To: design team
Subject: Kick-off, weeding robot for vegetable beds

Organic growers near us cannot find enough hands for weeding. They want a battery field robot that straddles a bed, finds weeds and kills them with concentrated blue light. Each order goes to one farm. We expect 15 a year.

What it meets in the field:
- Beds 1.4 m wide. Wheels stay in existing tracks, 250 mm wide and 1.8 m apart at their centres.
- Crop up to 350 mm high over the tracks. The soil between lies from 20 mm below track level to 30 mm above it.
- Slopes to 10 degrees. The height difference across the rear wheels can differ by 200 mm from that across the front ones; all wheels must keep the ground.
- Dust, rain and 0 to 45 °C; IP54.

What it must do:
- Treat weeds anywhere on the bed, each with 1.1 J in 90 ms on a spot of about 1 mm.
- Drive at 0.8 m/s, turn at the headland, and hold on the slope when power fails.
- Work 4 hours at an average of 700 W, from 48 V.
- Roll by hand with a dead drive.
- Stop motion and light from either end. Nobody nearby may be exposed to harmful light.

Handling:
- Under 300 kg.
- Within 2.4 m wide, 2.5 m long and 1.5 m high, for the trailer.
- The weeding equipment can be opened in the field with hand tools.
- Some farms will add a solar roof later; leave mounts for it.

We are a special-machine workshop with sheet metal, machining and welding. We have no moulds or press tools, and two fitters build each machine.

---

**1. What the bed and the slope ask for**

I budget 230 kg, or 2,256 N, with about two thirds on the driven wheels. On 10 degrees the slope pulls with 2,256 × sin 10° = 392 N. Soft soil adds perhaps 15 % of the wheel load, 333 N, so the drive must push 725 N. For strength I take a wheel jammed at its peak torque of 200 N m: 200 / 0.195 m = 1,025 N at the ground.

**2. Covering 1.4 m from below crop height**

One central light that tilts 20 degrees would have to stand 0.7 / tan 20° = 1.9 m up, above the height limit. A carriage running across the bed needs long guides that are hard to seal. I choose twelve small heads, each serving a 250 mm square, four to a sealed module. Three modules at 520 mm pitch span 1,540 mm. The price is a 20 mm strip between neighbouring modules that lies outside the nominal squares.

**3. Getting 12 W into a 1 mm spot**

A lens of 500 mm focal length with 8 mm collimators magnifies the source 62 times. A 1 mm LED would make a 62 mm patch. A laser diode's 15 µm stripe makes 0.94 mm. Eight 1.5 W diodes at 450 nm give 12 W, so 90 ms delivers 1.08 J before losses in the glass. Each collimator is aligned with its diode lit, then bonded.

**4. Aiming and focusing with the same three motors**

Mirrors at 45 degrees for a 44 mm beam would be over 60 mm long, and focus would need another axis. Instead three vertical sliders, 120 degrees apart, carry the light source through 60 mm links and ball joints on a 60 mm radius. They give two tilts and focus, and the motors stand still.

- The focus lies 534 mm under the balls. A corner is 177 mm off axis, so the tilt is asin(177/534) = 19°.
- That tilt moves a ball 60 × sin 19° = 20 mm and raises the focus 30 mm. With the soil's 50 mm range, the sliders need 51 mm down and 52 mm up; they have 51.5 each way.
- Each slider is rated at 60 N and 200 mm/s, against a moving head of about 5 N. A NEMA 17 stepper with an 8 mm lead screw and a 9 mm rail does this.
- A plate on the light source meets a link before the beam can point far outside its square.

**5. Sealed against dust, yet cool at 45 °C**

Filters over the optics would clog, so each module is closed, with a 4 mm toughened window below. Finned coolers on both sides of its rear wall carry the heat out, each under two 120 mm fans. With electrics at 105 W, sun at 50 W and steppers at up to 114 W, 269 W must leave. At an estimated 16 W/K the air inside reaches 45 + 17 = 62 °C, and the diode mounts about 68 °C. Their cut-off is 70 °C. This margin is thin.

Heads, camera and electrics hang from the lid on one plate. For service the lid stays on the robot, the fans' plug and 16 screws come out and the box is lowered, so calibration is kept.

**6. Four wheels on twisted ground**

A rigid frame would lift a wheel and lose drive. The rear beam therefore rocks 8 degrees each way on a 40 mm pin in two bronze bushes, and rubber buffers end the travel. Across 1,730 mm between the casters that is 241 mm. Steering is by the difference of two front wheel speeds; steered axles would need more motors.

**7. Drive power without stealing bed width**

A 150 mm gearmotor inboard of each leg would leave 2 × (805 − 150) = 1,310 mm, less than the bed. So motor, brake and reducer go inside the wheel, which sits in a 180 mm wide fork.

- Motor 1.6 N m × 70 = 112 N m, about 100 after losses. Two wheels push 2 × 100 / 0.195 = 1,025 N against 725.
- The reducer takes 120 N m, 300 at peak.
- The 2 N m brake holds 140 N m at each wheel, or 1,436 N together against 392.
- Three M8 screws couple the outer hub cover to the reducer. With them out, the wheel rolls free.
- Fork blades are 20 × 30 × 3 tube in S355. At the leg plate's lower edge, 590 mm up, the jammed wheel gives 1,025 × 0.59 / 2 = 302 N m per blade, or 173 MPa on 1,750 mm³.
- At the beam the same push makes 1,025 × 0.775 = 794 N m. The front face alone would load each of two slot nuts with 6 kN, so a gusseted shelf bolts under the beam as well.

**8. A frame that two fitters can set up**

A welded frame 2 m wide needs a large jig and fixes every position. Two 80 × 80 slotted aluminium beams, joined by a welded steel spine, let legs and outer modules slide. Standing level at 260 kg, the front beam sees about 850 N × 0.895 m = 761 N m, or 20 MPa on about 39 cm³. Dropouts have a second pair of holes 30 mm away for height, and each caster hangs on four studs. Two leaning arms with latches take the later roof.

**9. Heading, sight and stopping**

A 2.2 m sensor bar holds two satellite antennas 1,955 mm apart, so a 10 mm position error turns the heading by only 0.3 degrees. Stereo cameras look down and out at both ends. Stop buttons near both ends, a key and a tilt switch act on a safety relay. It opens the battery contactors, the motors' enable and the brakes' supply, and drops the lasers. The lasers have a separate key.

**10. Batteries and leads**

Two 48 V, 30 Ah packs hold 2,880 Wh. They lie in one steel enclosure and the controls in another, both on outriggers from the spine. Module power leads run along the front beam to keyed plugs. The wheel lead leaves through the hollow axle. Each head's lead hangs in one slack turn between two grommets, so that it flexes with the stroke.

**Making, at 15 a year**

- Sheet and plate: laser cut and folded, mostly aluminium 5052 for the modules and the sensor bar, steel for mounts. No tooling.
- Posts, spine and blades: sawn tube, welded and coated.
- Hub parts, axles and kingpins: turned; flats and slots milled where needed.
- Head parts: laser cut, milled or turned from 6061, small holes drilled in jigs; heat sinks sawn from 6063 profile.
- Coolers: skived, as no die is justified.
- Bought: motors, reducers, brakes, bearings, tyres, rails, diodes, lenses, fans, enclosures, relays and computers.

**Assembly**

1. Weld and coat spine, legs, posts and arms.
2. Bolt spine and legs to the front beam; build each hub on its axle and fit it to the fork.
3. Build the casters and slide the rear beam onto its pin; bolt on the roof arms.
4. Align the light sources, build the heads, wire each plate and close its box.
5. Hang the modules; fit enclosures, batteries and sensor bar.
6. Lay the leads, prove both stop circuits, calibrate.

**Check against the brief**

- Bed and tracks: met when driving straight. 1,548 mm is free between the wheel leads; drive wheels run at 1,790 mm and casters at 1,730 mm, inside the tracks. A caster that swings inward at the headland reaches 43 mm past the line of the bed's edge.
- Whole bed treated: missed in two 20 mm strips, unless the heads prove able to reach 10 mm over their squares. Until then a second pass, 30 mm to one side, must treat them; the two lines may close up by 10 mm at most, which is to be tested.
- Finding weeds: not shown. Each module's camera looks from 429 mm up, so on the highest soil it needs 2 × atan(250/399) = 64 degrees of view to span 500 mm. Its data sheet must confirm that; recognition is to be tested.
- Crop height: met, 412 mm under the lowest screw heads. The strips that keep the light in will brush through the crop; whether it takes harm is to be tested.
- Soil range: met only at the lens's nominal focal length, and one slider runs out about 1 mm early at the top. On the highest soil, a tilt of 6 degrees toward a slider asks it for 52.4 mm up, and it has 51.5. With a 44 mm beam the spot there grows by 0.9 × 44 / 500 = 0.08 mm, to 1.02 mm, still about 1 mm. But the usual 1 % tolerance on the lens shifts the focus by 5 mm: 0.94 + 5.9 × 44 / 500 = 1.46 mm. The lenses must be sorted more closely, or the sliders given more stroke.
- Dose: just missed, 1.08 J in 90 ms before losses. A ninth diode must fill the middle: 9 × 1.5 W × 90 ms = 1.22 J leaves a tenth for the glass, whose loss is to be measured, but costs about 1 K at the mounts. Spot: 0.94 mm before alignment error; to be tested.
- Speed: met, 0.92 m/s. Turning on soft soil: to be tested. Slope: force met; grip on wet soil to be tested.
- Holding without power: met at the brakes; grip on wet soil to be tested.
- Uneven ground: met, 241 mm with the casters trailing and 224 mm with both turned inward.
- 4 hours: met only on nominal capacity, with 80 Wh over; to be tested. At 0 °C the packs give about a tenth less, or 3.7 hours; they must be 40 Ah, some 8 kg more in a longer or wider enclosure, but no higher, or they won't lift out under the sensor bar.
- Rolling by hand: missed at some stops. It takes six screws, three at each wheel, and in about three wheel positions out of ten the fork's dropout covers one of the three. The wheel must then first be forced round against its brake. A 24 V hand battery at the wheel plug must release that brake; if the gears have seized, the wheel must come out of its fork to bare the screw. With both wheels free nothing holds the slope's pull, 443 N at 260 kg, so chocks and a hand winch with a ground anchor must travel along. Level soft soil alone asks for 0.15 × 2,551 = 383 N, so the winch or a second person must help there too.
- Stop from either end: met. The buttons lie 310 mm in from the sensor bar's front end and 245 mm from its rear end, 1.2 m up, and either cuts drive and lasers.
- Light safety: missed. The gap under the modules is open for the crop, and the cameras' watch is no rated guard. While the amber lamp burns, the surroundings are a Class 4 laser area and must be kept clear. Two staggered rows of opaque strips must hang to the soil round the three modules, clear of the wheel leads and far enough ahead not to trail into the light, and the gaps between the modules must be covered. The watch needs rated scanners, and what leaks past the strips has to be measured.
- Mass: met at the 230 kg budget; a sum by groups comes nearer 250 kg, or about 260 kg with the 40 Ah packs and their enclosure. Slope and soft soil then ask for 443 + 377 = 820 N, still under the drive's 1,025. To be weighed.
- Trailer: met. 2.15 m wide with both casters turned out, 2.22 m long, 1.35 m high.
- IP54: missed at the four XT90 outlets, which have no seal between plug and socket and need sealed connectors; the rest is to be tested. 45 °C: to be tested, with 2 K in hand at the diodes, or about 1 K with the ninth in each head.
- Field opening: met with a hand driver. The lid's lifting strap, for the bench, has little strength to spare and needs a proof lift. It also sits off the lid's centre, so a second hand must keep the lid level. The strap must be 5 mm thick instead of 3, (5/3)² = 2.8 times as strong, with a second, shorter one on the left and rear left pillars, as the cooler leaves no pillar straight opposite.
- Roof mounts: provided; their load is to be tested with the roof.

**Open points**

- The model below has none of these changes yet.
- Light safety, the hold on slopes with free wheels and the lid's lifting hold up its release. So do the dose, the focus range, the outlets' sealing, the freeing of a dead wheel's brake and the 4 hours at 0 °C.

design.py (build123d, millimetres) builds the pieces and their assembly, and ends with product, the parts list, where each made piece names the folder of its shop programs. Its other words: bodies: what moves as one, the first standing still; joins: how the copies of a body hold; joints: a tree, each at 0 in the pose drawn; stops: copies that meet at the end of a range; loops: pins that close a linkage; couples: gears, screws, belts and cables; rolls: how it runs on the floor; cables: drawn only; order: each copy with the way it comes from, and how far; show: about six seconds of the product at work; along: threaded on before the wire is fixed; yearly: how many are made in a year; spec: the ratings, loads, sizes and flows of such a product; drives: what moves each axis; tools: tool points with their payload. Part 1 of 5:

FILE: design.py
"""Field robot that weeds with concentrated blue light: three sealed modules of four aiming heads on a rocker chassis."""

import math
from collections import defaultdict
from functools import cache

from build123d import *

# x runs across the bed, y to the rear, z up; the origin lies on the ground under the middle of the front beam.

# ---- Threads and sheet
PITCH = {3: 0.5, 4: 0.7, 5: 0.8, 6: 1, 8: 1.25, 10: 1.5, 12: 1.75, 16: 2}
CLEAR = {3: 3.4, 4: 4.5, 5: 5.5, 6: 6.6, 8: 9, 10: 11, 16: 17}
CLINCH_HOLE, STANDOFF_D, RIVET_HOLE, SEALING_WASHER = {4: 5.4, 6: 8.7}, 7.1, 4.2, 1.5
SEAT_FIT, BOND = 0.02, 0.05  # N7 bearing seats with a shoulder, in aluminium with retaining compound too; the gap of a bonded seat
CHAMFER, SMALL_CHAMFER, SLIP = 0.5, 0.3, 0.05  # lead-ins; the play of a pilot or spline that locates
SIDE_PLAY, BAR_PLAY = 0.15, 0.4  # of a milled groove or flat against a bought part; of a pocket round raw flat bar, EN 755-5
SKIN, SKIN_BEND = 2, 2  # folded aluminium and its inside radius
THIN, THIN_BEND = 3, 3
PLATE, PLATE_BEND = 6, 14
HEAVY, HEAVY_BEND = 10, 23
TUBE, TUBE_WALL, TUBE_CORNER = 35, 2, 4  # posts, arms and outriggers

# ---- Cross beams: 80 x 80 profile, 8 mm slots on a 40 mm grid
BEAM, BEAM_LENGTH, BEAM_Z, REAR_Y = 80, 1970, 775, 1120
SLOT, SLOT_MOUTH, SLOT_LIP, SLOT_ROOM, SLOT_DEPTH, CORE_BORE = 20, 8.2, 4.3, 20, 12.3, 6.8
BEAM_TOP, BEAM_UNDER = BEAM_Z + BEAM / 2, BEAM_Z - BEAM / 2

# ---- Spine and rocker
SPINE_W, SPINE_H, SPINE_WALL, SPINE_Z = 40, 80, 3, 762
FLANGE_SIZE, FLANGE_BOLTS_X = (230, 96), (-95, -45, 45, 95)
OUTRIGGER_LENGTH, OUTRIGGER_YS, CRUSH_SLEEVE = 315, (435, 875), 12
PIVOT_D, PIVOT_SPIGOT, COLLAR_D, COLLAR_T, PIVOT_PLAY, PIVOT_THREAD, BEAM_HOLE = 40, 30, 60, 12, 1, 25, 46
BUSH_D, BUSH_LENGTH, BUSH_FLANGE_D, BUSH_FLANGE, ROCKER_PLATE = 44, 16, 53, 2, (230, 76)  # wrapped flange bush, ISO 3547
ROCK, BUFFER_D, BUFFER_H, BUFFER_X, BUFFER_STUD = 8, 40, 15, 110, 23
SHELF_Z = round(BEAM / 2 / math.cos(math.radians(ROCK)) + (BUFFER_X + BUFFER_D / 2) * math.tan(math.radians(ROCK)) + BUFFER_H, 2)  # over the pivot
BRACKET_W, BRACKET_REACH, BRACKET_DROP = 260, 24, 61  # about the rear beam's middle
PIVOT_HALF = BEAM / 2 + HEAVY + BUSH_FLANGE
SPINE_FRONT, SPINE_END = BEAM / 2 + HEAVY, REAR_Y - PIVOT_HALF - COLLAR_T - HEAVY
SPINE_TOP, SPINE_UNDER = SPINE_Z + SPINE_H / 2, SPINE_Z - SPINE_H / 2

# ---- Drive legs
TRACK, LEG_W, LEG_H, LEG_BOLT_X, ACCESS_D = 1790, 180, 225, 58, 15
LEG_SHELF, LEG_SHELF_BOLT_X, LEG_GUSSET, WHEEL_PLUG, WHEEL_PLUG_Z = (100, 80), 18, (76, 80), (60, 30, 24), 615  # behind the leg plate
BLADE_W, BLADE_D, BLADE_WALL, BLADE_CORNER, BLADE_UNDER = 20, 30, 3, 4, 280
BLADE_LENGTH = BEAM_TOP - THIN - BLADE_UNDER
DROPOUT_T, DROPOUT_W, DROPOUT_LENGTH = 8, 36, 336
DROPOUT_BOLTS, HEIGHT_STEP = (150, 270), 30  # over the axle; a second pair of holes sets the frame higher
TYRE_D, TYRE_W, LUGS, LUG_H, LUG_W = 390, 104, 15, 15, 14
AXLE_Y, AXLE_Z = -(BEAM / 2 + PLATE + BLADE_D / 2), TYRE_D / 2
FORK_GAP = LEG_W - 2 * BLADE_W - 2 * DROPOUT_T

# ---- Hub drive, along its axle from the middle of the wheel
RIM_D, RIM_W, RIM_BORE, RIM_FLANGE = 203, 80, 176, 228  # 8 inch bead seat
BEAD_STRETCH, BEAD_PINCH, DRIVE_PCD, COVER_PCD = 3, 3, 158, 190  # the tyre's bore is under size, and each flange squeezes its bead
AXLE_D, AXLE_FLATS, AXLE_END, AXLE_BORE, AXLE_THREAD = 25, 18, 92, 9, 16
SPLINE_MODULE, SPLINE_TEETH, SPLINE_Z, SPLINE_LAND = 1, 28, (18, 33), 28
HUB_BEARING_Z, ROTOR_BEARING_ZS = 37, (-22, 11)
COVER_FACE, COVER_BOSS, COVER_BOSS_D, COVER_RECESS = 47, 60, 64, (36, 104)
SEAL_BORE, SEAL_SEAT, SEAL_W, SEAL_SLEEVE = 47, 32, 6, 10
PETALS, PETAL_SPAN, PETAL_W, PETAL_DEPTH, PETAL_TIP, PETAL_RIB = 6, (42, 98), 32, 3, 7.5, 3
CAN_D, CAN_Z, CAN_NOSE, CAN_BOSS, CAN_BOSS_D = 124, (-35.5, 8), 33, -24, 40
STATOR_D, STATOR_Z, ROTOR_D, READER_D, READER_T = 115, (-15, 4), 79, 118, 1.6
BRAKE_D, BRAKE_BORE, BRAKE_Z, BRAKE_DISC_Z, BRAKE_PCD, BRAKE_SINK = 110, 62, (-30.5, -15.5), (-19.2, -17.2), 100, 9
SLEEVE_D, SLEEVE_FLATS, SLEEVE_FLAT_ZS, SLEEVE_COLLAR_D, SLEEVE_COLLAR_Z = 44, 41.9, (-16, 9), 48, (2, 4)
KEY_W, KEY_H, KEY_DEPTH, KEYWAY_W, KEYWAY_TOP, KEY_LENGTH, KEY_Z = 8, 7, 4, 8.04, 15.8, 12, -30.5  # DIN 6885
LEAD_SLOT_Z, LEAD_WAY, LEAD_WAY_W, AXLE_BORE_END, LEAD_Z, TERMINAL_R = (-52, -24), (6, 60), 10, -32, -29.5, 25
COVER_CORD, REBATE_W, REBATE_DEPTH = 1.5, 2.1, 1.15  # the covers' O-rings are squeezed 23 %
RATIO = 70

# ---- Casters
CASTER_X, CASTER_D, CASTER_W, CASTER_RIM, CASTER_HUB, TRAIL, CASTER_AXLE_THREAD = 865, 296, 92, 124, 80, 60, 19
FOOT_SIZE, FOOT_BOLT_X, CASTER_WALL = (100, 76), 36, 3
TREAD_GROOVES, TREAD_PITCHES, TREAD_ZIGZAG, GROOVE_W = (-24, -8, 8, 24), 24, 5, 3
CASTER_PLATE, CASTER_STUDS, STUD_PLATE_Z, SWIVEL_PLATE_Z = (100, 125), (74, 100), 429, 371
HOUSING_D, HOUSING_H, HOUSING_SPIGOT, SPIGOT_H, HOUSING_PCD = 90, 28, 58, 12, 78
KINGPIN_D, KINGPIN_NECK, RACE_SPACER, TAPER_D, TAPER_W = 25, 20, 4, 47, 15  # two 32005 taper roller bearings, back to back
FORK_INSIDE, FORK_SPAN, FORK_DROP = 112, (-32, 38), 50
FORK_TOP = SWIVEL_PLATE_Z - HOUSING_H - RACE_SPACER

# ---- Sensor bar and roof arms
BAR_W, BAR_H, BAR_LENGTH, BAR_BEND, BAR_Y, BAR_TOP = 240, 65, 2200, 3, 435, 1165
BAR_SHOULDER = SKIN + BAR_BEND + 0.5  # the undercut of its ends begins below the bends
POST_FOOT, POST_BOLT_X = (92, 56), 34
POST_HEAD_W, POST_HEAD_T, POST_HEAD_DROP, POST_HEAD_SCREW_X = 70, 5, 94, 60
POST_YS, POST_TOP = (0, 960), BAR_TOP - SKIN - POST_HEAD_T
TOWER_Y, TOWER_D, TOWER_BASE, TOWER_LAMP, TOWER_CAP = 480, 50, 57, 38, 14
PUCK_YS = tuple(TOWER_Y + y for y in (-345, -165, 165, 345))
GNSS_YS, STOP_YS, BEACON_Y, SWITCH_Y = (-510, 1445), (-355, 1290), -180, 1127
STOP_H, STOP_BOX_H, STOP_HOLE, STUD_HOLE, COAX_HOLE = 24, 36, 22.5, 16.5, 10  # 22 mm controls; M16 studs and the 5/8-11 antenna bolt
STOP_SCREW_Y, STOP_EAR_T = 45, 8
END_SLOPE, END_LENGTH, END_SET, END_TAB, END_SCREW_V = 45, 76, 6, 24, (12, 50)
END_LIP, END_LIP_W, LIP_RIVET_X, LIP_RIVET_Y = 27, 100, 35, BAR_LENGTH / 2 - 25
HOOD_W, HOOD_H, HOOD_D, CHEEK_RIVET_V, CAMERA = 170, 62, 30, 15, (90, 25, 25)
PANE, PANE_T, SHROUD_WALL, BOOT_HOLE, BOOT_H, SMALL_WASHER = (104, 39), 2, 5, 16, 22, 1  # the sealed room inside a hood
ARM_X, ARM_LEAN, ARM_Z = 440, 30, 777
SADDLE_W, SADDLE_T, SADDLE_SPAN, SADDLE_DROP, SADDLE_TOP = 80, 4, (40, 265), 88, 985

# ---- Toggle latches of the 40323 pattern; places are (y, z) from the middle of the base, with the hook toward +y
LATCH_BASE, LATCH_HOLES, LATCH_T, LATCH_Z, SADDLE_LATCH_Z = (28, 26), (19, 16), 2, BAR_TOP - 79, -58
LATCH_PIVOT, LATCH_RIVET, TRUNNION, TRUNNION_D, LEVER_H = (6, 17), 5, (-16, 12), 9, 11
GRIP_AT, GRIP_SIZE, GRIP_SPLAY = (-33, 19), (25, 12, 9), 8
HOOK_WIRE, HOOK_SPAN, HOOK_REACH, HOOK_TAIL, HOOK_SEAT, HOOK_SPLAY = 4, 19, 45, 9, 3, 7  # the hook's line passes 2.3 under the pivot, past centre
CATCH_BASE, CATCH_HOLES, CATCH_Y = (26, 20), (14, 10), 28

# ---- Enclosures: 500 x 300 x 200 wall boxes on their backs
BOX_W, BOX_L, BOX_H, BOX_WALL, DOOR_H = 300, 500, 200, 1.5, 20
BOX_X, BOX_Y, BOX_Z = 188, sum(OUTRIGGER_YS) / 2, SPINE_UNDER + TUBE
BOX_BOLTS = (240, OUTRIGGER_YS[1] - OUTRIGGER_YS[0])
TRAY_SIZE, TRAY_T, TRAY_Z, LOCK_X, DOOR_BEVEL = (272, 472), 5, 10, 100, 6
TONGUE_YS, TONGUE_GRIP = (-170, 170), 7  # under the rim, across from the lock
PANEL_AT, PANEL_SIZE, PANEL_WINDOW, PANEL_SCREW_GRID, PANEL_GASKET_T, PANEL_GAP = (40, 134), (184, 76), (166, 48), (78, 62), 4, 4 - BOX_WALL
OUTLETS, OUTLET_PITCH, SOCKET_Z, FUSE_Z = 4, 42, 149, 123
SOCKET_FLANGE, SOCKET_HOLES, SOCKET_BODY, PLUG_NOSE, PLUG_TOP = (40, 16, 3), 31, (23, 12, 11), (21, 10, 7), 22  # XT90E panel socket and XT90 plug
POLE_PITCH, CUP_D, CUP_LENGTH = 11, 5.5, 8  # the XT90's solder cups
HOLDER_D, HOLDER_DEPTH, HOLDER_PIN, BUSBAR_W, BUSBAR_T, BUSBAR_TAB_X, MINUS_BAR_Z = 13, 30, 3, 9, 2, 117, 137.5
FEED_PLUG_X, LOOP_PLUG_X, FEED_Z, PLUG_H, ROUND_PLUG_H, VENT_Z, VENT_D = -80, -118, 135, 40, 22, 58, 72
ENTRY_X, ENTRY_Z, ENTRY_SIZE, ENTRY_GRID, ENTRY_HOLE = -45, 115, (176, 68), (15, 18), 8.5
BATTERY, BATTERY_YS, STRAP_BOLT_X, TERMINAL_X, TERMINAL_STEP = (226, 190, 160), (-120, 140), 126, 60, 16
BAY_Y, ISOLATOR_Z, CHARGER_Z, KEY_AT, RESET_AT, LASER_KEY_AT = sum(BATTERY_YS) / 2, 135, 80, (-105, 135), (-105, 85), (105, 135)
FILTER, FILTER_CUT, FILTER_SCREW_PITCH, FILTER_Z, FILTER_T, OUTLET_Y = 120, 92, 106, 110, 12, -130
# Units on the two mounting plates: middle, then length, width and height
POWER_UNITS = {"Main fuse": ((-72, BAY_Y - 17), (70, 30, 36)), "Precharge unit": ((-72, BAY_Y + 17), (70, 30, 25)),
               "Contactor": ((14, BAY_Y), (50, 50, 60)), "Second contactor": ((90, BAY_Y), (50, 50, 60))}
CONTROL_UNITS = {"Wheel controller": ((-35, -130), (140, 110, 40)), "Safety relay": ((90, -130), (36, 100, 55)),
                 "Network switch": ((-55, -20), (100, 70, 28)), "Rover converter": ((65, -20), (90, 70, 35)),
                 "Rover computer": ((-20, 85), (170, 110, 55)), "Satellite receiver": ((-55, 180), (100, 50, 30)),
                 "Inertial unit": ((65, 180), (45, 45, 25)), "Tilt switch": ((60, -212), (50, 30, 22)),
                 "Laser relay": ((-50, -211), (100, 36, 55)), "Watchdog relay": ((-85, 220), (40, 24, 30)), "Interlock terminals": ((106, 88), (24, 100, 30))}
EAR = 7  # from a unit's side to the screw in its ear

# ---- Modules; heights from a module's underside
MODULE, MODULE_H, MODULE_PITCH, MODULE_Z, SEAM = 500, 290, 520, 415, 0.4
INSIDE, FRAME_FLANGE, FRAME_RELIEF, FRAME_GAP, FRAME_RIVET_Y, DRAIN_W = MODULE - 2 * SKIN, 22, 6, 0.4, 40, 12
WINDOW, WINDOW_T, WINDOW_OPENING, GASKET_T, GASKET_SET = 450, 4, 430, 3, 2
CLAMP_SIZE, CLAMP_SCREW_EDGE, CLAMP_SCREW_PITCH = 480, 233, 124
LID, LID_T, LID_OPENING, LID_SCREW_EDGE, LID_SCREW_PITCH, DRIVER_ROOM = 493, 3, 454, 236, 126, 12
LID_Z = MODULE_H - LID_T
STRIP_W, STRIP_SPAN, RIVET_X, RIVET_ZS = 40, (34, 261), 10, (45, 140, 235)
DECK, DECK_T, PILLAR = 450, 5, 60  # intermediate plate and its pillars
DECK_TOP = LID_Z - PILLAR
HANDLE_W, HANDLE_H, HANDLE_FOOT, PILLAR_R = 25, 27, 32, 210  # the handle's feet reach to two of the deck's pillars, on the lid's axes
REAR_PILLAR = (145, 212)
RAIL_X, RAIL_SIZE, RAIL_SCREW_Y, RAIL_SPACER = 222, (40, 180, 15), 76, 15
RAIL_SCREW_X = -8  # inboard of the top frame
STRAP_W, STRAP_SHIFT, STRAP_BOLT_Y, STRAP_GAP, STRAP_PLAY = 18, 11, 57, 1, 0.6
NET_PLUG, POWER_PLUG, BREATHERS, FAN_PLUG = (5, -62), (62, -54), [(-55, -4), (66, -4)], (40, 205)
INTERLOCK_PLUG = (72, 70)  # behind the beam
MODULE_UNITS = {"Module computer": ((0, -34), (100, 76, 30)), "Module converter": ((0, 42), (100, 56, 24)), "Fuse block": ((0, 92), (70, 30, 25)),
                "Emitter relay": ((92, 4), (30, 40, 30)), "Lid switch": ((-70, -212), (36, 24, 13))}
LEAD_HOLE_AT, LEAD_HOLE = (0, -100), 30
CAMERA_PILLAR, CAMERA_PILLAR_GRID, LAMP_GRID = 180, (120, 136), (64, 84)
COOLER_FINS, COOLER_PITCH, COOLER_FIN, COOLER_H, COOLER_BASE = 49, 5.25, 1, 36, 6  # on both sides of the rear wall
FAN, FAN_T, FAN_HOLES, FAN_XS, FAN_Z = 120, 26, 105, (-63, 63), 145  # two on each cooler
FAN_BRACKET_Y, FAN_BRACKET_W, FAN_BRACKET_RIM, FAN_BRACKET_FOOT = 181, 256, 6, (170, 24)

# ---- Aiming heads: three sliders, links and ball joints under a base
HEAD_PITCH, BALL_R, BALL_Z, LINK, LEAD = 250, 60, 100, 60, 8
SLIDER_ANGLES, GAP_ANGLES = (0, 120, 240), (60, 180, 300)
BASE_T, BASE_HUB, BASE_ARM, BASE_REACH, BASE_SCREW_R, BASE_LEAD_HOLE, DECK_OPENING = 6, 66, 46, 116, 59, 20, 52
SCREW_R, MOTOR, MOTOR_H, MOTOR_HOLES, MOTOR_PILOT = 80, 42.3, 48, 31, 22  # NEMA 17
GUIDE_R, GUIDE_W, GUIDE_LENGTH, GUIDE_ENDS, GROOVE = 102, 9, 155, (-70, 70), 1  # MGN9 rail, holes at 20; rail and block lie in grooves
BLOCK_R, BLOCK_W, BLOCK_LENGTH, BLOCK_HOLES, BLOCK_DROP = GUIDE_R - 10, 20, 29, (15, 10), 17  # MGN9C block
STOP_HEAD = 8  # DIN 921 M3: one at each end holds the rail and stops the block
STROKE = GUIDE_ENDS[1] - GUIDE_ENDS[0] - STOP_HEAD - BLOCK_LENGTH
POST_W, POST_T, POST_LENGTH, POST_SCREW_Y, POST_POCKET, POCKET_RELIEF = 20, 10, 162, 5, 1.5, 4
POST_R = GUIDE_R - GROOVE + POST_T / 2
PIVOT_HEIGHT = BALL_Z + LINK
GUIDE_Z = PIVOT_HEIGHT - BLOCK_DROP
SHELF_T, SHELF_W, SHELF_NOSE, SHELF_NOTCH, CHEEK_T, CHEEK_DROP, NUT_BORE, NUT_HOLES = 12, 26, 51, 70, 5.2, 28, 10.6, 16
LINK_W, LINK_T, LINK_EYE, PIN_D, PIN_LENGTH, PIN_THREAD, SOCKET_TOP = 9.8, 8, 14, 6, 10, 9.5, 9
LINK_BORE, LINK_BUSH, LINK_FLANGE_D, LINK_FLANGE, LINK_STEP = 8, 4, 12, 1, 9  # wrapped flange bushes, ISO 3547, in an H7 bore
WAVE_BORE, WAVE_T, WAVE_GAP, WAVE_FREE = 6.4, 0.2, 0.7, 1.6  # curved spring washer: its fitted and its free height
EYE_FACES = (LINK_FLANGE - PIN_LENGTH / 2, PIN_LENGTH / 2 - WAVE_GAP - LINK_FLANGE)
SENSOR_AT, SENSOR_LENGTH, SENSOR_PITCH, SENSOR_GAP = (54, 9), 25, 0.5, 0.5  # M5 x 0.5; the gap that is left with the slider on its upper stop
SENSOR_TIP = PIVOT_HEIGHT + STROKE / 2 + SHELF_T / 2 + SENSOR_GAP - DECK_TOP
BOARD_RISE, PILLAR_STUD, BOARD_EDGES, BOARD_T = 8, 12, (49, 64.5), 1.6
PLUG_SLOT, PLUG_SLOT_X, PLUG_SLOT_CORNER = (17, 7.5), 1.5, 1  # it passes the emitter lead's JST XH housing, 15 x 5.8
MOTOR_PLUG, SENSOR_PLUG, EMITTER_PLUG, BUS_PLUG = (37, 0), (40, 17), (-25, 3.75), (-44, 0)

# ---- Concentrator; heights from the plane of its three balls
MOUNT_TOP, MOUNT_T, MOUNT_D, MOUNT_LUG, MOUNT_NOSE, LEAD_SLOT = -10, 12, 76, 14, 6.5, 8
MOUNT_UNDER, MOUNT_FACE = MOUNT_TOP - MOUNT_T, MOUNT_TOP - MOUNT_T - MOUNT_NOSE
EMITTER_BOARD_D, EMITTER_BOARD_Z, LEDGE_D, LEDGE_H, EMITTER_PITCH = 51.6, -17, 46, 1, 12
LEAD_LEVEL, FAN_SOCKET_Y = EMITTER_BOARD_Z + 4, 20.2  # the leads lie between the board and the heat sink
DIODE_D, DIODE_FLANGE, DIODE_CAP, DIODE_Z, BEAM_WAY = 5.6, 1.2, (3.55, 2.3), -20, 4.2  # TO-56
COLLIMATOR_D, COLLIMATOR_Z, COLLIMATOR_PLAY = 7, (-30, -24), (0.3, 1)  # its play across and along the beam
SINK, SINK_FINS, SINK_PITCH, SINK_FIN, SINK_H, SINK_BASE, SINK_SCREW_GRID = 60, 10, 6, 1.5, 40, 5, (36, 48)
TILT_STOP_EDGE = [(46.5, 5), (55.5, 19), (44, 19), (-9.5, 52), (-29, 37.5)]  # one half, from the notch at the first link
LEAD_EYE_X, LEAD_EYE_D, LEAD_EYE_HOLE, LEAD_EYE_NECK = -42, 18, 12, 10  # on the tilt stop, within the deck's opening; it passes the lead's Pico-Lock housing
EMITTER_LEAD_D, LEAD_GRIP = 4, 0.2  # a grommet grips the lead at each end of its slack turn
HEAD_FAN, HEAD_FAN_T, HEAD_FAN_HOLES, HEAD_FAN_TURN = 40, 10, 32, -45  # turned so that its screws end between two fins
BARREL_D, BARREL_H, APERTURE, LENS_D, LENS_EDGE, LENS_CORD, FOCAL_LENGTH = 68, 14.5, 44, 50, 3, 4, 500
LENS_Z = MOUNT_FACE - 0.8 * LENS_CORD - LENS_EDGE  # its O-ring is squeezed 20 %

UP, DOWN, RIGHT, LEFT, REAR, FRONT = (0, 0, 1), (0, 0, -1), (1, 0, 0), (-1, 0, 0), (0, 1, 0), (0, -1, 0)
ON_BASE = (Align.CENTER, Align.CENTER, Align.MIN)
SIDES, THROUGH = (-1, 1), 1000


# ======== Hole patterns and features that many pieces share

def corners(w, h, x=0, y=0):
    return [(x + i * w / 2, y + j * h / 2) for i in SIDES for j in SIDES]


def polar(r, angles):
    return [(r * math.cos(math.radians(a)), r * math.sin(math.radians(a))) for a in angles]


def circle_of(d, count, start=0):
    return polar(d / 2, [start + 360 * k / count for k in range(count)])


def round_square(edge, along):
    """Two screws on each side of a square."""
    return corners(2 * edge, 2 * along) + corners(2 * along, 2 * edge)


def turned(spots, angle):
    return [tuple(Vector(x, y).rotate(Axis.Z, angle))[:2] for x, y in spots]


def each_slider(spots):
    return [spot for angle in SLIDER_ANGLES for spot in turned(spots, angle)]


def ears(at, size):
    """The two screws of a boxed unit."""
    return [(at[0] + side * (size[0] / 2 + EAR), at[1]) for side in SIDES]


def holes(spots, d, depth=THROUGH, plane=Plane.XY):
    with Locations(plane), Locations(*spots):
        Hole(d / 2, depth)


def blind_threads(spots, size, depth, plane):
    """Tapped to the depth, drilled three pitches deeper."""
    holes(spots, size, depth, plane)
    holes(spots, size - PITCH[size], depth + 3 * PITCH[size], plane)


def lead_in(spots, d, plane, size=CHAMFER):
    """Chamfers the mouths of holes in the face that lies on the plane and looks along its z."""
    with Locations(plane), Locations(*spots):
        Cone(d / 2 - size, d / 2 + size, 2 * size, align=(Align.CENTER, Align.CENTER, Align.MAX), mode=Mode.SUBTRACT)


def rod(d, z0, z1, mode=Mode.ADD):
    with Locations((0, 0, (z0 + z1) / 2)):
        Cylinder(d / 2, abs(z1 - z0), mode=mode)


def slab(xs, ys, zs, mode=Mode.ADD):
    with Locations((sum(xs) / 2, sum(ys) / 2, sum(zs) / 2)):
        Box(abs(xs[1] - xs[0]), abs(ys[1] - ys[0]), abs(zs[1] - zs[0]), mode=mode)


def outline(points, plane=Plane.XY, radius=0):
    """A closed outline; a third number in a point rounds that corner."""
    with BuildSketch(plane) as sketch:
        with BuildLine():
            Polyline([p[:2] for p in points], close=True)
        make_face()
        for x, y, r in ((*p, radius)[:3] for p in points):
            if r:
                fillet(sketch.vertices().sort_by_distance((x, y, 0))[0], r)
    return sketch.sketch


def hexagon(across, z0, z1, mode=Mode.ADD):
    extrude(outline(circle_of(across / math.cos(math.pi / 6), 6), Plane.XY.offset(z0)), z1 - z0, dir=UP, mode=mode)


def turn(profile, mode=Mode.ADD):
    """Revolves a profile of (radius, z) about z."""
    revolve(outline(profile, Plane.XZ), Axis.Z, mode=mode)


def folded(path, thickness, radius, plane):
    """The section of a folded sheet: one face runs along the path, and the metal lies to its left."""
    ways = [(Vector(b) - Vector(a)).normalized() for a, b in zip(path, path[1:])]
    near, far = [], []
    for point, a, b in zip(path, ways[:1] + ways, ways + ways[-1:]):
        bend = a.cross(b).Z
        inner = Vector(point) + Vector(-a.Y - b.Y, a.X + b.X) * (thickness / (1 + a.dot(b)))
        radii = (0, 0) if abs(bend) < 1e-6 else (radius + thickness, radius)[::1 if bend > 0 else -1]
        near.append((*point, radii[0]))
        far.append((inner.X, inner.Y, radii[1]))
    return outline(near + far[::-1], plane)


def flat_plate(size, thickness, corner, *patterns, middle=(0, 0)):
    """A plate with round corners on z = 0; each pattern is (spots, diameter)."""
    with BuildPart() as plate:
        with BuildSketch(), Locations(middle):
            RectangleRounded(*size, corner)
        extrude(amount=thickness)
        for spots, d in patterns:
            holes(spots, d)
    return plate.part


def box_tube(w, h, wall, corner, length):
    with BuildPart() as tube:
        with BuildSketch():
            RectangleRounded(w, h, corner)
            RectangleRounded(w - 2 * wall, h - 2 * wall, corner - wall, mode=Mode.SUBTRACT)
        extrude(amount=length)
    return tube.part


def ring(bore, d, z0, z1):
    with BuildPart() as part:
        rod(d, z0, z1)
        rod(bore, z0, z1, Mode.SUBTRACT)
    return part.part


def plain_pin(d, z0, z1):
    with BuildPart() as pin:
        rod(d, z0, z1)
    return pin.part


# ======== Standard parts

def cap_screw(d, length):
    head, key = {3: (5.5, 2.5), 4: (7, 3), 5: (8.5, 4), 6: (10, 5), 8: (13, 6)}[d]
    with BuildPart() as screw:
        rod(d, -length, 0)
        rod(head, 0, d)
        hexagon(key, 0.45 * d, d, Mode.SUBTRACT)
    return screw.part


def button_screw(d, length):
    head, high, key = {3: (5.7, 1.65, 2), 4: (7.6, 2.2, 2.5), 5: (9.5, 2.75, 3), 6: (10.5, 3.3, 4), 8: (14, 4.4, 5)}[d]
    with BuildPart() as screw:
        with BuildSketch(Plane.XZ):
            with BuildLine():
                Polyline((0.6 * key, high), (0, high), (0, 0), (head / 2, 0), (head / 2, 0.15 * high))
                RadiusArc((head / 2, 0.15 * high), (0.6 * key, high), -0.6 * head)
            make_face()
        revolve(axis=Axis.Z)
        rod(d, -length, 0)
        hexagon(key, 0.4 * high, high, Mode.SUBTRACT)
    return screw.part


def countersunk_screw(d, length):
    head = 1.12 * d
    with BuildPart() as screw:
        turn([(0, 0), (head, 0), (d / 2, d / 2 - head), (d / 2, -length), (0, -length)])
        hexagon(2.5, -1.8, 0, Mode.SUBTRACT)
    return screw.part


def hex_bolt(d, length):
    across, high = {8: (13, 5.3), 10: (16, 6.4)}[d]
    with BuildPart() as bolt:
        rod(d, -length, 0)
        hexagon(across, 0, high)
    return bolt.part


def nut(d, locking=False):
    across, high, collar = {4: (7, 3.2, 1.8), 8: (13, 6.8, 2.4), 10: (16, 8.4, 3), 16: (24, 14.8, 4.8)}[d]
    with BuildPart() as part:
        hexagon(across, 0, high)
        if locking:
            turn([(0, high), (0.47 * across, high), (0.4 * across, high + collar), (0, high + collar)])
        holes([(0, 0)], d)
    return part.part


def clinch_nut(d):
    body, high = {4: (7.9, 2), 6: (11, 4)}[d]
    with BuildPart() as part:
        rod(body, 0, high)
        rod(CLINCH_HOLE[d], -0.9, 0)
        holes([(0, 0)], d)
    return part.part


def make_rivet():
    d, grip = 4, 2 * SKIN
    with BuildPart() as rivet:
        turn([(0, 2.4), (3.5, 0, 0), (d / 2, 0), (d / 2, -grip), (3.5, -grip), (0, -grip - 2.4)])
    return rivet.part


def grommet(bore, hole, grip):
    """It is pushed into a hole from above; its lip lies on z = grip."""
    r = hole / 2 + 0.04
    with BuildPart() as part:
        turn([(bore / 2, 0), (r, 0), (r, grip), (r + 2, grip), (r + 2, grip + 1.5), (bore / 2, grip + 1.5)])
    return part.part


def slit_grommet(bore, hole, grip):
    """It opens to go round a lead whose plugs are on."""
    with BuildPart() as part:
        add(grommet(bore, hole, grip))
        slab((0, hole), (-0.1, 0.1), (0, 2 * grip), Mode.SUBTRACT)
    return part.part


def o_ring(bore, cord):
    """The round cord is drawn with eight sides"""
    with BuildPart() as seal:
        turn([((bore + cord) / 2 + r, z) for r, z in circle_of(cord / math.cos(math.pi / 8), 8, 22.5)])
    return seal.part


def make_breather():
    with BuildPart() as vent:
        rod(12, -8, 0)
        turn([(0, 0), (8, 0), (8, 22, 2), (0, 22)])
        holes([(0, 0)], 5, 18)
    return vent.part


def make_slot_nut():
    """Its origin lies on the face of the profile."""
    with BuildPart() as part:
        slab((-11, 11), (-6.5, 6.5), (-SLOT_LIP - 6, -SLOT_LIP))
        slab((-11, 11), (-3.9, 3.9), (-SLOT_LIP, -SLOT_LIP + 3))
        rod(8, -SLOT_DEPTH, 0, Mode.SUBTRACT)
    return part.part


def boxed_unit(size):
    """A bought electrical unit with a screw ear at each end."""
    w, d, h = size
    with BuildPart() as unit:
        Box(w, d, h, align=ON_BASE)
        chamfer(unit.edges().group_by(Axis.Z)[-1], 2)
        slab((-w / 2 - 2 * EAR + 2, w / 2 + 2 * EAR - 2), (-10, 10), (0, 3))
        holes(ears((0, 0), size), CLEAR[4])
    return unit.part


# ======== Frame

FOOT_BOLTS = corners(2 * FOOT_BOLT_X, 2 * SLOT)
POST_BOLTS = [(side * POST_BOLT_X, SLOT) for side in SIDES]
OUTRIGGER_HOLES = [(0, BOX_X - SPINE_W / 2 + side * BOX_BOLTS[0] / 2) for side in SIDES]
VENT = ([(0, 0)], 8)  # lets the air out of a tube while it is welded shut
ARM_LENGTH = (SADDLE_TOP - SADDLE_T - ARM_Z) / math.cos(math.radians(ARM_LEAN))
ROCKER_BOLTS = [(x, side * SLOT) for x in FLANGE_BOLTS_X for side in SIDES]
FLANGE_BOLTS = [(x, BEAM_Z - SPINE_Z + z) for x, z in ROCKER_BOLTS]
PIN_SPAN = 2 * PIVOT_HALF + PIVOT_PLAY


def beam_section():
    half = BEAM / 2
    slot = [(SLOT_MOUTH / 2, 1), (SLOT_MOUTH / 2, -SLOT_LIP), (SLOT_ROOM / 2, -SLOT_LIP), (SLOT_ROOM / 2, -7), (4.7, -SLOT_DEPTH)]
    slot += [(-u, v) for u, v in slot[::-1]]
    room = [(37, 7), (31.5, 7), (24.5, 14), (14, 14), (14, 24.5), (7, 31.5), (7, 37)]
    with BuildSketch() as section:
        RectangleRounded(BEAM, BEAM, 4)
        for angle in range(0, 360, 90):
            for side in SIDES:
                add(outline(turned([(side * SLOT + u, half + v) for u, v in slot], angle)), mode=Mode.SUBTRACT)
        add(outline([spot for angle in range(0, 360, 90) for spot in turned(room, angle)]), mode=Mode.SUBTRACT)
        with GridLocations(2 * SLOT, 2 * SLOT, 2, 2):
            Circle(CORE_BORE / 2, mode=Mode.SUBTRACT)
    return section.sketch


def make_cross_beam():
    with BuildPart() as beam:
        extrude(beam_section(), BEAM_LENGTH / 2, both=True)
    return beam.part


def make_rear_beam():
    """The rocker's pin passes through its middle"""
    with BuildPart() as beam:
        add(make_cross_beam())
        holes([(0, 0)], BEAM_HOLE, plane=Plane.YZ)
    return beam.part


def make_end_cap():
    with BuildPart() as cap:
        add(flat_plate((BEAM, BEAM), 4, 4))
        with GridLocations(2 * SLOT, 2 * SLOT, 2, 2):
            Cylinder(CORE_BORE / 2 + 0.04, 10, align=(Align.CENTER, Align.CENTER, Align.MAX))
    return cap.part


def make_spine():
    return box_tube(SPINE_W, SPINE_H, SPINE_WALL, 2 * SPINE_WALL, SPINE_END - SPINE_FRONT)


def make_spine_flange():
    return flat_plate(FLANGE_SIZE, HEAVY, 8, (FLANGE_BOLTS, CLEAR[8]), VENT)


def square_post(length):
    return box_tube(TUBE, TUBE, TUBE_WALL, TUBE_CORNER, length)


def make_outrigger():
    with BuildPart() as tube:
        add(square_post(OUTRIGGER_LENGTH))
        holes(OUTRIGGER_HOLES, CLEAR[8], plane=Plane.XZ)
        holes(OUTRIGGER_HOLES, CRUSH_SLEEVE + 0.5, TUBE / 2, Plane.XZ.offset(TUBE / 2))
    return tube.part


def make_tube_cap():
    plug = TUBE - 2 * TUBE_WALL + 0.08
    with BuildPart() as cap:
        add(flat_plate((TUBE, TUBE), 3, TUBE_CORNER))
        add(Pos(0, 0, -12) * box_tube(plug, plug, 1.5, TUBE_CORNER - TUBE_WALL, 12))
    return cap.part


def make_front_post():
    return square_post(POST_TOP - BEAM_TOP - PLATE)


def make_rear_post():
    return square_post(POST_TOP - SPINE_TOP)


def make_post_foot():
    return flat_plate(POST_FOOT, PLATE, 5, (POST_BOLTS, CLEAR[8]), VENT, middle=(0, 5))


def make_post_head():
    """It carries the sensor bar, and on each side a latch that draws the bar's flange down."""
    side, t = BAR_W / 2 - SKIN, POST_HEAD_T
    with BuildPart() as head:
        extrude(folded([(side, t - POST_HEAD_DROP), (side, t), (-side, t), (-side, t - POST_HEAD_DROP)], t, t, Plane.XZ), POST_HEAD_W / 2, both=True)
        holes(*VENT)
        holes([(s * POST_HEAD_SCREW_X, 0) for s in SIDES], 5)
        holes(corners(*LATCH_HOLES, 0, LATCH_Z - POST_TOP), 4, plane=Plane.YZ)
    return head.part


def make_pivot_bracket():
    """It closes the spine and carries the rocker's pin, which runs along y; its shelf reaches over the rear beam"""
    back, top, shoulder = SPINE_END - REAR_Y, SHELF_Z + HEAVY, SHELF_Z - HEAVY_BEND - 2 * HEAVY
    with BuildPart() as bracket:
        extrude(folded([(BRACKET_REACH, top), (back, top), (back, -BRACKET_DROP)], HEAVY, HEAVY_BEND, Plane.YZ), BRACKET_W / 2, both=True)
        for side in SIDES:
            corner = [(side * BRACKET_W / 2, shoulder), (side * BRACKET_W / 2, -BRACKET_DROP), (side * SPINE_W, -BRACKET_DROP)]
            extrude(outline(corner, Plane.XZ), 2 * BEAM, both=True, mode=Mode.SUBTRACT)
        holes([(0, 0)], PIVOT_SPIGOT + 0.3, plane=Plane.XZ)
        holes([(side * BUFFER_X, 0) for side in SIDES], CLEAR[10])
    return bracket.part


def make_pivot_pin():
    """Its collar's running face is z = 0; it is welded to the bracket round the collar and at the spigot's end.

    A caster that is stopped against a wheel's peak push of 1025 N bends it with 175 MPa.
    """
    r, spigot, back, tip = PIVOT_D / 2 - 0.02, PIVOT_SPIGOT / 2, COLLAR_T + HEAVY - 2, -PIN_SPAN - PIVOT_THREAD
    with BuildPart() as pin:
        turn([(0, back), (spigot - 1, back), (spigot, back - 1), (spigot, COLLAR_T), (COLLAR_D / 2, COLLAR_T), (COLLAR_D / 2, 0), (r + 1.5, 0), (r, -1.5),
              (r, 1 - PIN_SPAN), (r - 1, -PIN_SPAN), (8, -PIN_SPAN), (8, tip + 1.5), (6.5, tip), (0, tip)])
    return pin.part


def make_rocker_plate():
    with BuildPart() as plate:
        add(flat_plate(ROCKER_PLATE, HEAVY, 8, (ROCKER_BOLTS, CLEAR[8]), ([(0, 0)], BUSH_D)))
        lead_in([(0, 0)], BUSH_D, Plane.XY.offset(HEAVY))
    return plate.part


def make_rocker_bush():
    """Its flange lies on z = 0."""
    r, outer, end = PIVOT_D / 2 + 0.01, BUSH_D / 2 + 0.03, BUSH_FLANGE - BUSH_LENGTH
    with BuildPart() as bush:
        turn([(r, BUSH_FLANGE, BUSH_FLANGE + 1), (BUSH_FLANGE_D / 2, BUSH_FLANGE), (BUSH_FLANGE_D / 2, 0), (outer, 0), (outer, end + 1), (outer - 0.4, end), (r, end)])
    return bush.part


def make_rocker_buffer():
    with BuildPart() as rubber:
        rod(BUFFER_D, -BUFFER_H, -2)
    return rubber.part


def make_buffer_core():
    with BuildPart() as core:
        rod(BUFFER_D, -2, 0)
        rod(8, 0, BUFFER_STUD)
    return core.part


def make_foot_plate():
    return flat_plate(FOOT_SIZE, PLATE, 8, (FOOT_BOLTS, CLEAR[8]), VENT)


def make_roof_arm():
    """It leans toward +x; its foot is cut upright and its head level."""
    lean = math.radians(ARM_LEAN)
    with BuildPart() as arm:
        add(Pos(0, 0, -TUBE) * square_post(ARM_LENGTH + 2 * TUBE))
        split(bisect_by=Plane((0, 0, 0), z_dir=(math.cos(lean), 0, math.sin(lean))))
        split(bisect_by=Plane((0, 0, ARM_LENGTH), z_dir=(math.sin(lean), 0, -math.cos(lean))))
    return arm.part


def make_roof_saddle():
    front, rear = SADDLE_SPAN
    with BuildPart() as saddle:
        extrude(folded([(rear, -SADDLE_DROP), (rear, 0), (front, 0), (front, -SADDLE_DROP)], SADDLE_T, SADDLE_T, Plane.YZ), SADDLE_W / 2, both=True)
        fillet(saddle.edges().filter_by(Axis.Y).group_by(Axis.Z)[0], 10)
        holes(corners(*LATCH_HOLES, 0, SADDLE_LATCH_Z), 4, plane=Plane.XZ)
    return saddle.part


HOOK_PLACE, GRIP_PLACE = Pos(0, *TRUNNION) * Rot(HOOK_SPLAY - 90, 0, 0), Pos(0, *GRIP_AT) * Rot(-GRIP_SPLAY, 0, 0)
HOOK_LEGS, CATCH_STUDS = [(side * HOOK_SPAN / 2, 0) for side in SIDES], corners(*CATCH_HOLES, 0, CATCH_Y)


def make_latch_base():
    """Its upright web carries the lever on a rivet, and stops it just past centre."""
    (y, z), half, stop = LATCH_PIVOT, LATCH_BASE[1] / 2, TRUNNION[1] - TRUNNION_D / 2 - 3
    with BuildPart() as base:
        add(flat_plate(LATCH_BASE, LATCH_T, 3, (corners(*LATCH_HOLES), CLEAR[4])))
        extrude(outline([(TRUNNION[0], 0), (half, 0), (half, z + 6, 6), (y - 6, z + 6, 5), (y - 9, stop), (TRUNNION[0], stop)], Plane.YZ), LATCH_T, both=True)
        with Locations(Plane.YZ), Locations(LATCH_PIVOT):
            Cylinder(LATCH_RIVET / 2, 4 * LATCH_T + 2)
            with Locations(*[(0, 0, side * (2 * LATCH_T + 0.5)) for side in SIDES]):
                Cylinder(LATCH_RIVET / 2 + 1.5, 1)
    return base.part


def lever_tang(mode=Mode.ADD):
    length, width, _ = GRIP_SIZE
    with Locations(GRIP_PLACE):
        slab((-LATCH_T, LATCH_T), (4 - length, 2), (3 - width / 2, width / 2 - 3), mode)


def make_latch_lever():
    """Two cheeks straddle the base's web and close to the handle; the hook hangs in their trunnion. Drawn shut, and fixed"""
    with BuildPart() as lever:
        with BuildSketch(Plane.YZ):
            for start, end, width in ((LATCH_PIVOT, TRUNNION, LEVER_H), (TRUNNION, GRIP_AT, LEVER_H - 2)):
                SlotCenterPoint((Vector(start) + Vector(end)) / 2, end, width)
            with Locations(TRUNNION):
                Circle(TRUNNION_D / 2 + 3)
        extrude(amount=2 * LATCH_T, both=True)
        slab((-LATCH_T, LATCH_T), (TRUNNION[0] + TRUNNION_D / 2 + 1, LATCH_BASE[1]), (0, LATCH_BASE[1]), Mode.SUBTRACT)
        with Locations(GRIP_PLACE):
            slab((-LEVER_H, LEVER_H), (-LEVER_H, 0), (-LEVER_H, LEVER_H), Mode.SUBTRACT)
        lever_tang()
        with Locations(Plane.YZ), Locations(TRUNNION):
            Cylinder(TRUNNION_D / 2, LATCH_BASE[0])
        with Locations(HOOK_PLACE), Locations(*[(x, 0, side * (HOOK_SEAT + 2)) for x, _ in HOOK_LEGS for side in SIDES]):
            Box(TRUNNION_D + 1, TRUNNION_D, 4, mode=Mode.SUBTRACT)
        holes(HOOK_LEGS, HOOK_WIRE + 0.2, TRUNNION_D, HOOK_PLACE)
        holes([LATCH_PIVOT], LATCH_RIVET, plane=Plane.YZ)
    return lever.part


def make_latch_grip():
    length, width, thickness = GRIP_SIZE
    with BuildPart() as grip:
        side = outline([(0, 1 - width / 2), (0, width / 2 - 1), (-length, width / 2, width / 2 - 1), (-length, -width / 2, width / 2 - 1)], Plane.YZ)
        extrude(GRIP_PLACE * side, thickness / 2, both=True)
        mouth = grip.faces().sort_by(Axis.Y)[-1]
        fillet([edge for face in grip.faces().filter_by(Axis.X) for edge in face.edges() if edge not in mouth.edges()], 3)
        lever_tang(Mode.SUBTRACT)
    return grip.part


def make_latch_hook():
    """A U bolt with its two setting nuts; its legs run along z, from the trunnion's axis."""
    r = HOOK_SPAN / 2
    with BuildPart() as hook:
        with BuildSketch(Plane.XY.offset(HOOK_REACH - r)), Locations((r, 0)):
            Circle(HOOK_WIRE / 2)
        revolve(axis=Axis((0, 0, HOOK_REACH - r), FRONT), revolution_arc=180)
        with Locations(*HOOK_LEGS):
            rod(HOOK_WIRE, -HOOK_TAIL, HOOK_REACH - r)
        with BuildSketch(Plane.XY.offset(HOOK_SEAT)), Locations(*HOOK_LEGS):
            RegularPolygon(3.5, 6, major_radius=False)
        extrude(amount=3.2)
    return hook.part


def make_latch_catch():
    """It stands on the bar's flange, and the hook's bend lies in the throat of its nose."""
    sag = HOOK_SPAN / 2 - HOOK_WIRE / 2 - math.sqrt((HOOK_SPAN / 2 - HOOK_WIRE / 2) ** 2 - LATCH_T ** 2)
    (_, y, z), half, r = (HOOK_PLACE * Pos(0, 0, HOOK_REACH - sag)).position, CATCH_BASE[1] / 2, HOOK_WIRE / 2
    with BuildPart() as catch:
        add(Pos(0, 0, SKIN) * flat_plate(CATCH_BASE, LATCH_T, 3, (CATCH_STUDS, CLEAR[4]), middle=(0, CATCH_Y)))
        nose = [(CATCH_Y - half, SKIN), (CATCH_Y + half, SKIN), (CATCH_Y + half, SKIN + 2 * LATCH_T), (y + r, z - r), (y, z - r), (y - CHAMFER, z + r),
                (y + r, z + r + CHAMFER), (y + r, z + 3 * r, 2), (CATCH_Y - half, z + 3 * r, 6)]
        extrude(outline(nose, Plane.YZ), LATCH_T, both=True)
        holes([(y, z)], HOOK_WIRE, plane=Plane.YZ)
    return catch.part


# ======== Drive leg and hub drive

LEG_BOLTS = corners(2 * LEG_BOLT_X, 2 * SLOT)
BLADE_HOLES = [(0, AXLE_Z + z - BLADE_UNDER) for z in DROPOUT_BOLTS]
DROPOUT_HOLES = [(0, z + step) for z in DROPOUT_BOLTS for step in (0, HEIGHT_STEP)]
COVER_SCREWS = circle_of(COVER_PCD, PETALS, 180 / PETALS)
DRIVE_SCREWS = circle_of(DRIVE_PCD, 3, 180 / PETALS)
BRAKE_SCREWS = circle_of(BRAKE_PCD, 3, 60)
LEG_SHELF_BOLTS = corners(2 * LEG_SHELF_BOLT_X, 2 * SLOT)
FLATS_Z = FORK_GAP / 2 - 1
THREAD_Z = FORK_GAP / 2 + DROPOUT_T - 0.5


def make_leg_plate():
    return flat_plate((LEG_W, LEG_H), PLATE, 3, (LEG_BOLTS, CLEAR[8]), (ears((0, WHEEL_PLUG_Z - BEAM_Z), WHEEL_PLUG), 4), middle=(0, (BEAM - LEG_H) / 2))


def make_leg_shelf():
    """It is bolted under the beam, so that two of the beam's faces share the leg's moment"""
    return flat_plate(LEG_SHELF, PLATE, 3, (LEG_SHELF_BOLTS, CLEAR[8]))


def make_leg_gusset():
    """Drawn with x to the rear and y up, from the corner between leg plate and shelf, where it clears their weld"""
    reach, drop = LEG_GUSSET
    with BuildPart() as gusset:
        extrude(outline([(8, 0), (0, -8), (0, -drop), (10, -drop), (reach, -10), (reach, 0)]), PLATE, dir=UP)
    return gusset.part


def make_leg_face_plate():
    return flat_plate((LEG_W, LEG_H), THIN, 3, (LEG_BOLTS, ACCESS_D), middle=(0, (BEAM - LEG_H) / 2))


def make_leg_cap():
    """It closes the blades and the gap between the leg's two plates against the rain."""
    return flat_plate((LEG_W, BLADE_D), THIN, 1)


def make_fork_blade():
    with BuildPart() as blade:
        add(box_tube(BLADE_W, BLADE_D, BLADE_WALL, BLADE_CORNER, BLADE_LENGTH))
        holes(BLADE_HOLES, CLEAR[8], plane=Plane.YZ)
        holes(BLADE_HOLES, CRUSH_SLEEVE + 0.2, BLADE_W / 2, Plane.YZ.offset(BLADE_W / 2))
    return blade.part


def make_dropout():
    with BuildPart() as dropout:
        with BuildSketch():
            with Locations((0, (DROPOUT_LENGTH - DROPOUT_W) / 2)):
                SlotOverall(DROPOUT_LENGTH, DROPOUT_W, rotation=90)
        extrude(amount=DROPOUT_T)
        with BuildSketch():
            Circle(AXLE_D / 2 + 0.15)
            Rectangle(AXLE_FLATS + 0.25, DROPOUT_W, mode=Mode.INTERSECT)
        extrude(amount=DROPOUT_T, mode=Mode.SUBTRACT)
        holes(DROPOUT_HOLES, 8)
    return dropout.part

def spline_section(play=0):
    """Involute teeth of 20 degrees, the first on +x; each flank is an arc through root, pitch point and tip."""
    pitch, pressure = SPLINE_MODULE * SPLINE_TEETH / 2, math.radians(20)
    radii = (pitch - 1.25 * SPLINE_MODULE + play, pitch, pitch + SPLINE_MODULE + play)
    rolls = [math.acos(min(1, pitch * math.cos(pressure) / r)) for r in radii]
    halves = [math.degrees((math.pi * SPLINE_MODULE / 4 + play) / pitch + math.tan(pressure) - pressure - math.tan(a) + a) for a in rolls]
    with BuildSketch() as section:
        with BuildLine():
            for k in range(SPLINE_TEETH):
                rise, fall, following = [[polar(r, [360 * n / SPLINE_TEETH + side * half])[0] for r, half in zip(radii, halves)] for n, side in ((k, -1), (k, 1), (k + 1, -1))]
                ThreePointArc(*rise)
                RadiusArc(rise[-1], fall[-1], -radii[-1])
                ThreePointArc(*fall[::-1])
                RadiusArc(fall[0], following[0], -radii[0])
        make_face()
    return section.sketch


def drive_axle_blank():
    r, thread, tip, (start, end) = AXLE_D / 2 - 0.005, AXLE_THREAD / 2, SPLINE_MODULE * (SPLINE_TEETH + 2) / 2, SPLINE_Z
    half = [(0, AXLE_END), (thread - 1.5, AXLE_END), (thread, AXLE_END - 1.5), (thread, THREAD_Z), (r - 0.5, THREAD_Z), (r, THREAD_Z - 0.5)]
    collar = [(r, end), (tip - CHAMFER, end), (tip, end - CHAMFER), (tip, start + 1), (SPLINE_LAND / 2, start + 1), (SPLINE_LAND / 2, start), (r, start)]
    with BuildPart() as blank:
        turn(half + collar + [(r, -z) for r, z in half[::-1]])
    return blank.part


def make_drive_axle():
    """Its splined collar takes the reducer's reaction, with 30 MPa on the flanks at 200 N m; each nut clamps its side's rings against the collar."""
    with BuildPart() as axle:
        add(drive_axle_blank())
        with BuildSketch(Plane.XY.offset(SPLINE_Z[0])):
            Circle(AXLE_D)
            add(spline_section(), mode=Mode.SUBTRACT)
        extrude(amount=SPLINE_Z[1] - SPLINE_Z[0], mode=Mode.SUBTRACT)
        for side in SIDES:
            for end in SIDES:
                slab((side * AXLE_FLATS / 2, side * AXLE_D), (-AXLE_D, AXLE_D), (end * FLATS_Z, end * AXLE_END), Mode.SUBTRACT)
        turn([(0, -AXLE_END), (AXLE_BORE / 2, -AXLE_END), (AXLE_BORE / 2, AXLE_BORE_END), (0, AXLE_BORE_END + AXLE_BORE / 2 * math.tan(math.radians(20)))], Mode.SUBTRACT)
        with BuildSketch(Plane.YZ), Locations((0, sum(LEAD_SLOT_Z) / 2)):
            SlotOverall(LEAD_SLOT_Z[1] - LEAD_SLOT_Z[0], AXLE_BORE + 1, rotation=90)
        extrude(amount=AXLE_D, mode=Mode.SUBTRACT)
        with BuildSketch(Plane.YZ.offset(KEY_DEPTH - AXLE_D / 2)), Locations((0, KEY_Z)):
            SlotOverall(KEY_LENGTH, KEY_W, rotation=90)
        extrude(amount=-KEY_H, mode=Mode.SUBTRACT)
    return axle.part


def make_can_key():
    """DIN 6885 A, lying in the axle's -x side."""
    with BuildPart() as key:
        with BuildSketch(Plane.YZ.offset(KEY_DEPTH - AXLE_D / 2)), Locations((0, KEY_Z)):
            SlotOverall(KEY_LENGTH, KEY_W, rotation=90)
        extrude(amount=-KEY_H)
    return key.part


def motor_can_blank():
    (back, mouth), r, bore, stator, brake, reader = CAN_Z, CAN_D / 2, AXLE_D / 2 + 0.01, STATOR_D / 2 + BOND, BRAKE_D / 2 + SLIP, READER_D / 2 + BOND
    seat, shoulder = mouth - READER_T, STATOR_Z[0]
    with BuildPart() as blank:
        turn([(bore, -HUB_BEARING_Z), (CAN_NOSE / 2, -HUB_BEARING_Z), (CAN_NOSE / 2, back), (r - 0.5, back), (r, back + 0.5), (r, mouth),
              (reader + CHAMFER, mouth), (reader, mouth - CHAMFER), (reader, seat), (stator + CHAMFER, seat), (stator, seat - CHAMFER), (stator, shoulder),
              (brake + CHAMFER, shoulder), (brake, shoulder - CHAMFER), (brake, CAN_BOSS), (bore + CHAMFER, CAN_BOSS), (bore, CAN_BOSS - CHAMFER)])
    return blank.part


def make_motor_can():
    with BuildPart() as can:
        add(motor_can_blank())
        add(ring(CAN_BOSS_D, BRAKE_D + 2 * SLIP, BRAKE_Z[0], CAN_BOSS), mode=Mode.SUBTRACT)
        slab((-KEYWAY_TOP, 0), (-KEYWAY_W / 2, KEYWAY_W / 2), (-RIM_W, RIM_W), Mode.SUBTRACT)
        holes(BRAKE_SCREWS, CLEAR[4])
        lead_in([(x, -y) for x, y in BRAKE_SCREWS], CLEAR[4], Plane((0, 0, CAN_Z[0]), RIGHT, DOWN), (BRAKE_SINK - CLEAR[4]) / 2 - 0.01)
        with BuildSketch(), Locations((sum(LEAD_WAY) / 2, 0)):
            SlotOverall(LEAD_WAY[1] - LEAD_WAY[0], LEAD_WAY_W)
        extrude(amount=RIM_W, both=True, mode=Mode.SUBTRACT)
    return can.part


def rotor_sleeve_blank():
    (left, right), (low, high) = ROTOR_BEARING_ZS, SLEEVE_COLLAR_Z
    seat, shoulder, r, collar = (37 - SEAT_FIT) / 2, 17.25, SLEEVE_D / 2, SLEEVE_COLLAR_D / 2
    with BuildPart() as blank:
        turn([(seat + 0.3, left), (r - 1.5, left), (r, left + 1.5), (r, low), (collar, low), (collar, high), (r, high), (r, right + 5.5), (r - 1.5, right + 7),
              (seat + 0.3, right + 7), (seat, right + 6.7), (seat, right), (shoulder, right), (shoulder, left + 7), (seat, left + 7), (seat, left + 0.3)])
    return blank.part


def make_rotor_sleeve():
    """Magnets and encoder target are bonded against its collar; the brake's disc and the reducer's input float on the flats at its ends."""
    with BuildPart() as sleeve:
        add(rotor_sleeve_blank())
        for side in SIDES:
            for end, z in zip(SIDES, SLEEVE_FLAT_ZS):
                slab((side * SLEEVE_FLATS / 2, side * SLEEVE_D), (-SLEEVE_D, SLEEVE_D), (z, end * RIM_W), Mode.SUBTRACT)
    return sleeve.part


def on_flats(d, z0, z1):
    """A ring whose bore slides on the rotor sleeve's flats."""
    with BuildPart() as part:
        rod(d, z0, z1)
        with BuildSketch(Plane.XY.offset(z0)):
            Circle((SLEEVE_D + SLIP) / 2)
            Rectangle(SLEEVE_FLATS + SIDE_PLAY, d, mode=Mode.INTERSECT)
        extrude(amount=z1 - z0, mode=Mode.SUBTRACT)
    return part.part


def make_rotor_spacer():
    return ring(AXLE_D + 0.1, 28.5, ROTOR_BEARING_ZS[0] + 7, ROTOR_BEARING_ZS[1])


def make_rotor_shim():
    return ring(AXLE_D + 0.1, 28.5, CAN_BOSS, ROTOR_BEARING_ZS[0])


def make_seal_sleeve():
    return ring(AXLE_D + 0.1, SEAL_SEAT, 0, SEAL_SLEEVE)


def make_hub_shell():
    """Its outside is knurled for the tyre."""
    r, bore, half = RIM_D / 2, RIM_BORE / 2, RIM_W / 2
    with BuildPart() as shell:
        face = [(r, half - 2), (r - 2, half), (bore + REBATE_W, half), (bore + REBATE_W, half - REBATE_DEPTH), (bore, half - REBATE_DEPTH)]
        turn(face + [(x, -z) for x, z in face[::-1]])
        for side in SIDES:
            blind_threads(COVER_SCREWS, 5, 12, Plane.XY.offset(side * half))
    return shell.part


def petal(inset=0):
    """A pointed leaf along x, with round tips."""
    (root, tip), middle = PETAL_SPAN, sum(PETAL_SPAN) / 2
    arc = ((tip - root) ** 2 + PETAL_W ** 2) / (4 * PETAL_W)
    with BuildSketch() as leaf:
        with Locations((middle, PETAL_W / 2 - arc)):
            Circle(arc - inset)
        with Locations((middle, arc - PETAL_W / 2)):
            Circle(arc - inset, mode=Mode.INTERSECT)
        fillet(leaf.vertices().filter_by(lambda v: abs(v.Y) < 0.01 and abs(v.X - middle) < (tip - root) / 2 + 0.01), PETAL_TIP - inset)
    return leaf.sketch


def cover_recess():
    with BuildSketch() as recess:
        Circle(COVER_RECESS[1])
        Circle(COVER_RECESS[0], mode=Mode.SUBTRACT)
        with PolarLocations(0, PETALS):
            add(petal(), mode=Mode.SUBTRACT)
            add(petal(PETAL_RIB))
    return recess.sketch


def hub_cover_blank():
    inner, face, r, spigot, seat = HUB_BEARING_Z, COVER_FACE + PETAL_DEPTH, RIM_FLANGE / 2, RIM_BORE / 2 - 0.03, (52 - SEAT_FIT) / 2
    seal = SEAL_BORE / 2
    with BuildPart() as blank:
        turn([(seat + 0.5, inner), (spigot - 0.5, inner), (spigot, inner + 0.5), (spigot, RIM_W / 2), (r - 1, RIM_W / 2), (r, RIM_W / 2 + 1), (r, face - 3), (r - 3, face),
              (COVER_BOSS_D / 2, face), (COVER_BOSS_D / 2, COVER_BOSS - 1), (COVER_BOSS_D / 2 - 1, COVER_BOSS), (seal + CHAMFER, COVER_BOSS), (seal, COVER_BOSS - CHAMFER),
              (seal, COVER_BOSS - SEAL_W), (seal - 2, COVER_BOSS - SEAL_W), (seal - 2, inner + 15), (seat, inner + 15), (seat, inner + 0.5)])
    return blank.part


def make_hub_cover():
    """It is also the rim's flange: its screws draw it up against the tyre's bead."""
    with BuildPart() as cover:
        add(hub_cover_blank())
        extrude(Pos(0, 0, COVER_FACE) * cover_recess(), PETAL_DEPTH, dir=UP, mode=Mode.SUBTRACT)
        holes(COVER_SCREWS, CLEAR[5])
    return cover.part


def make_drive_cover():
    """Three screws couple it to the reducer; with them out the wheel runs free, and the robot can be pushed without power"""
    with BuildPart() as cover:
        add(make_hub_cover())
        holes(DRIVE_SCREWS, CLEAR[8])
    return cover.part
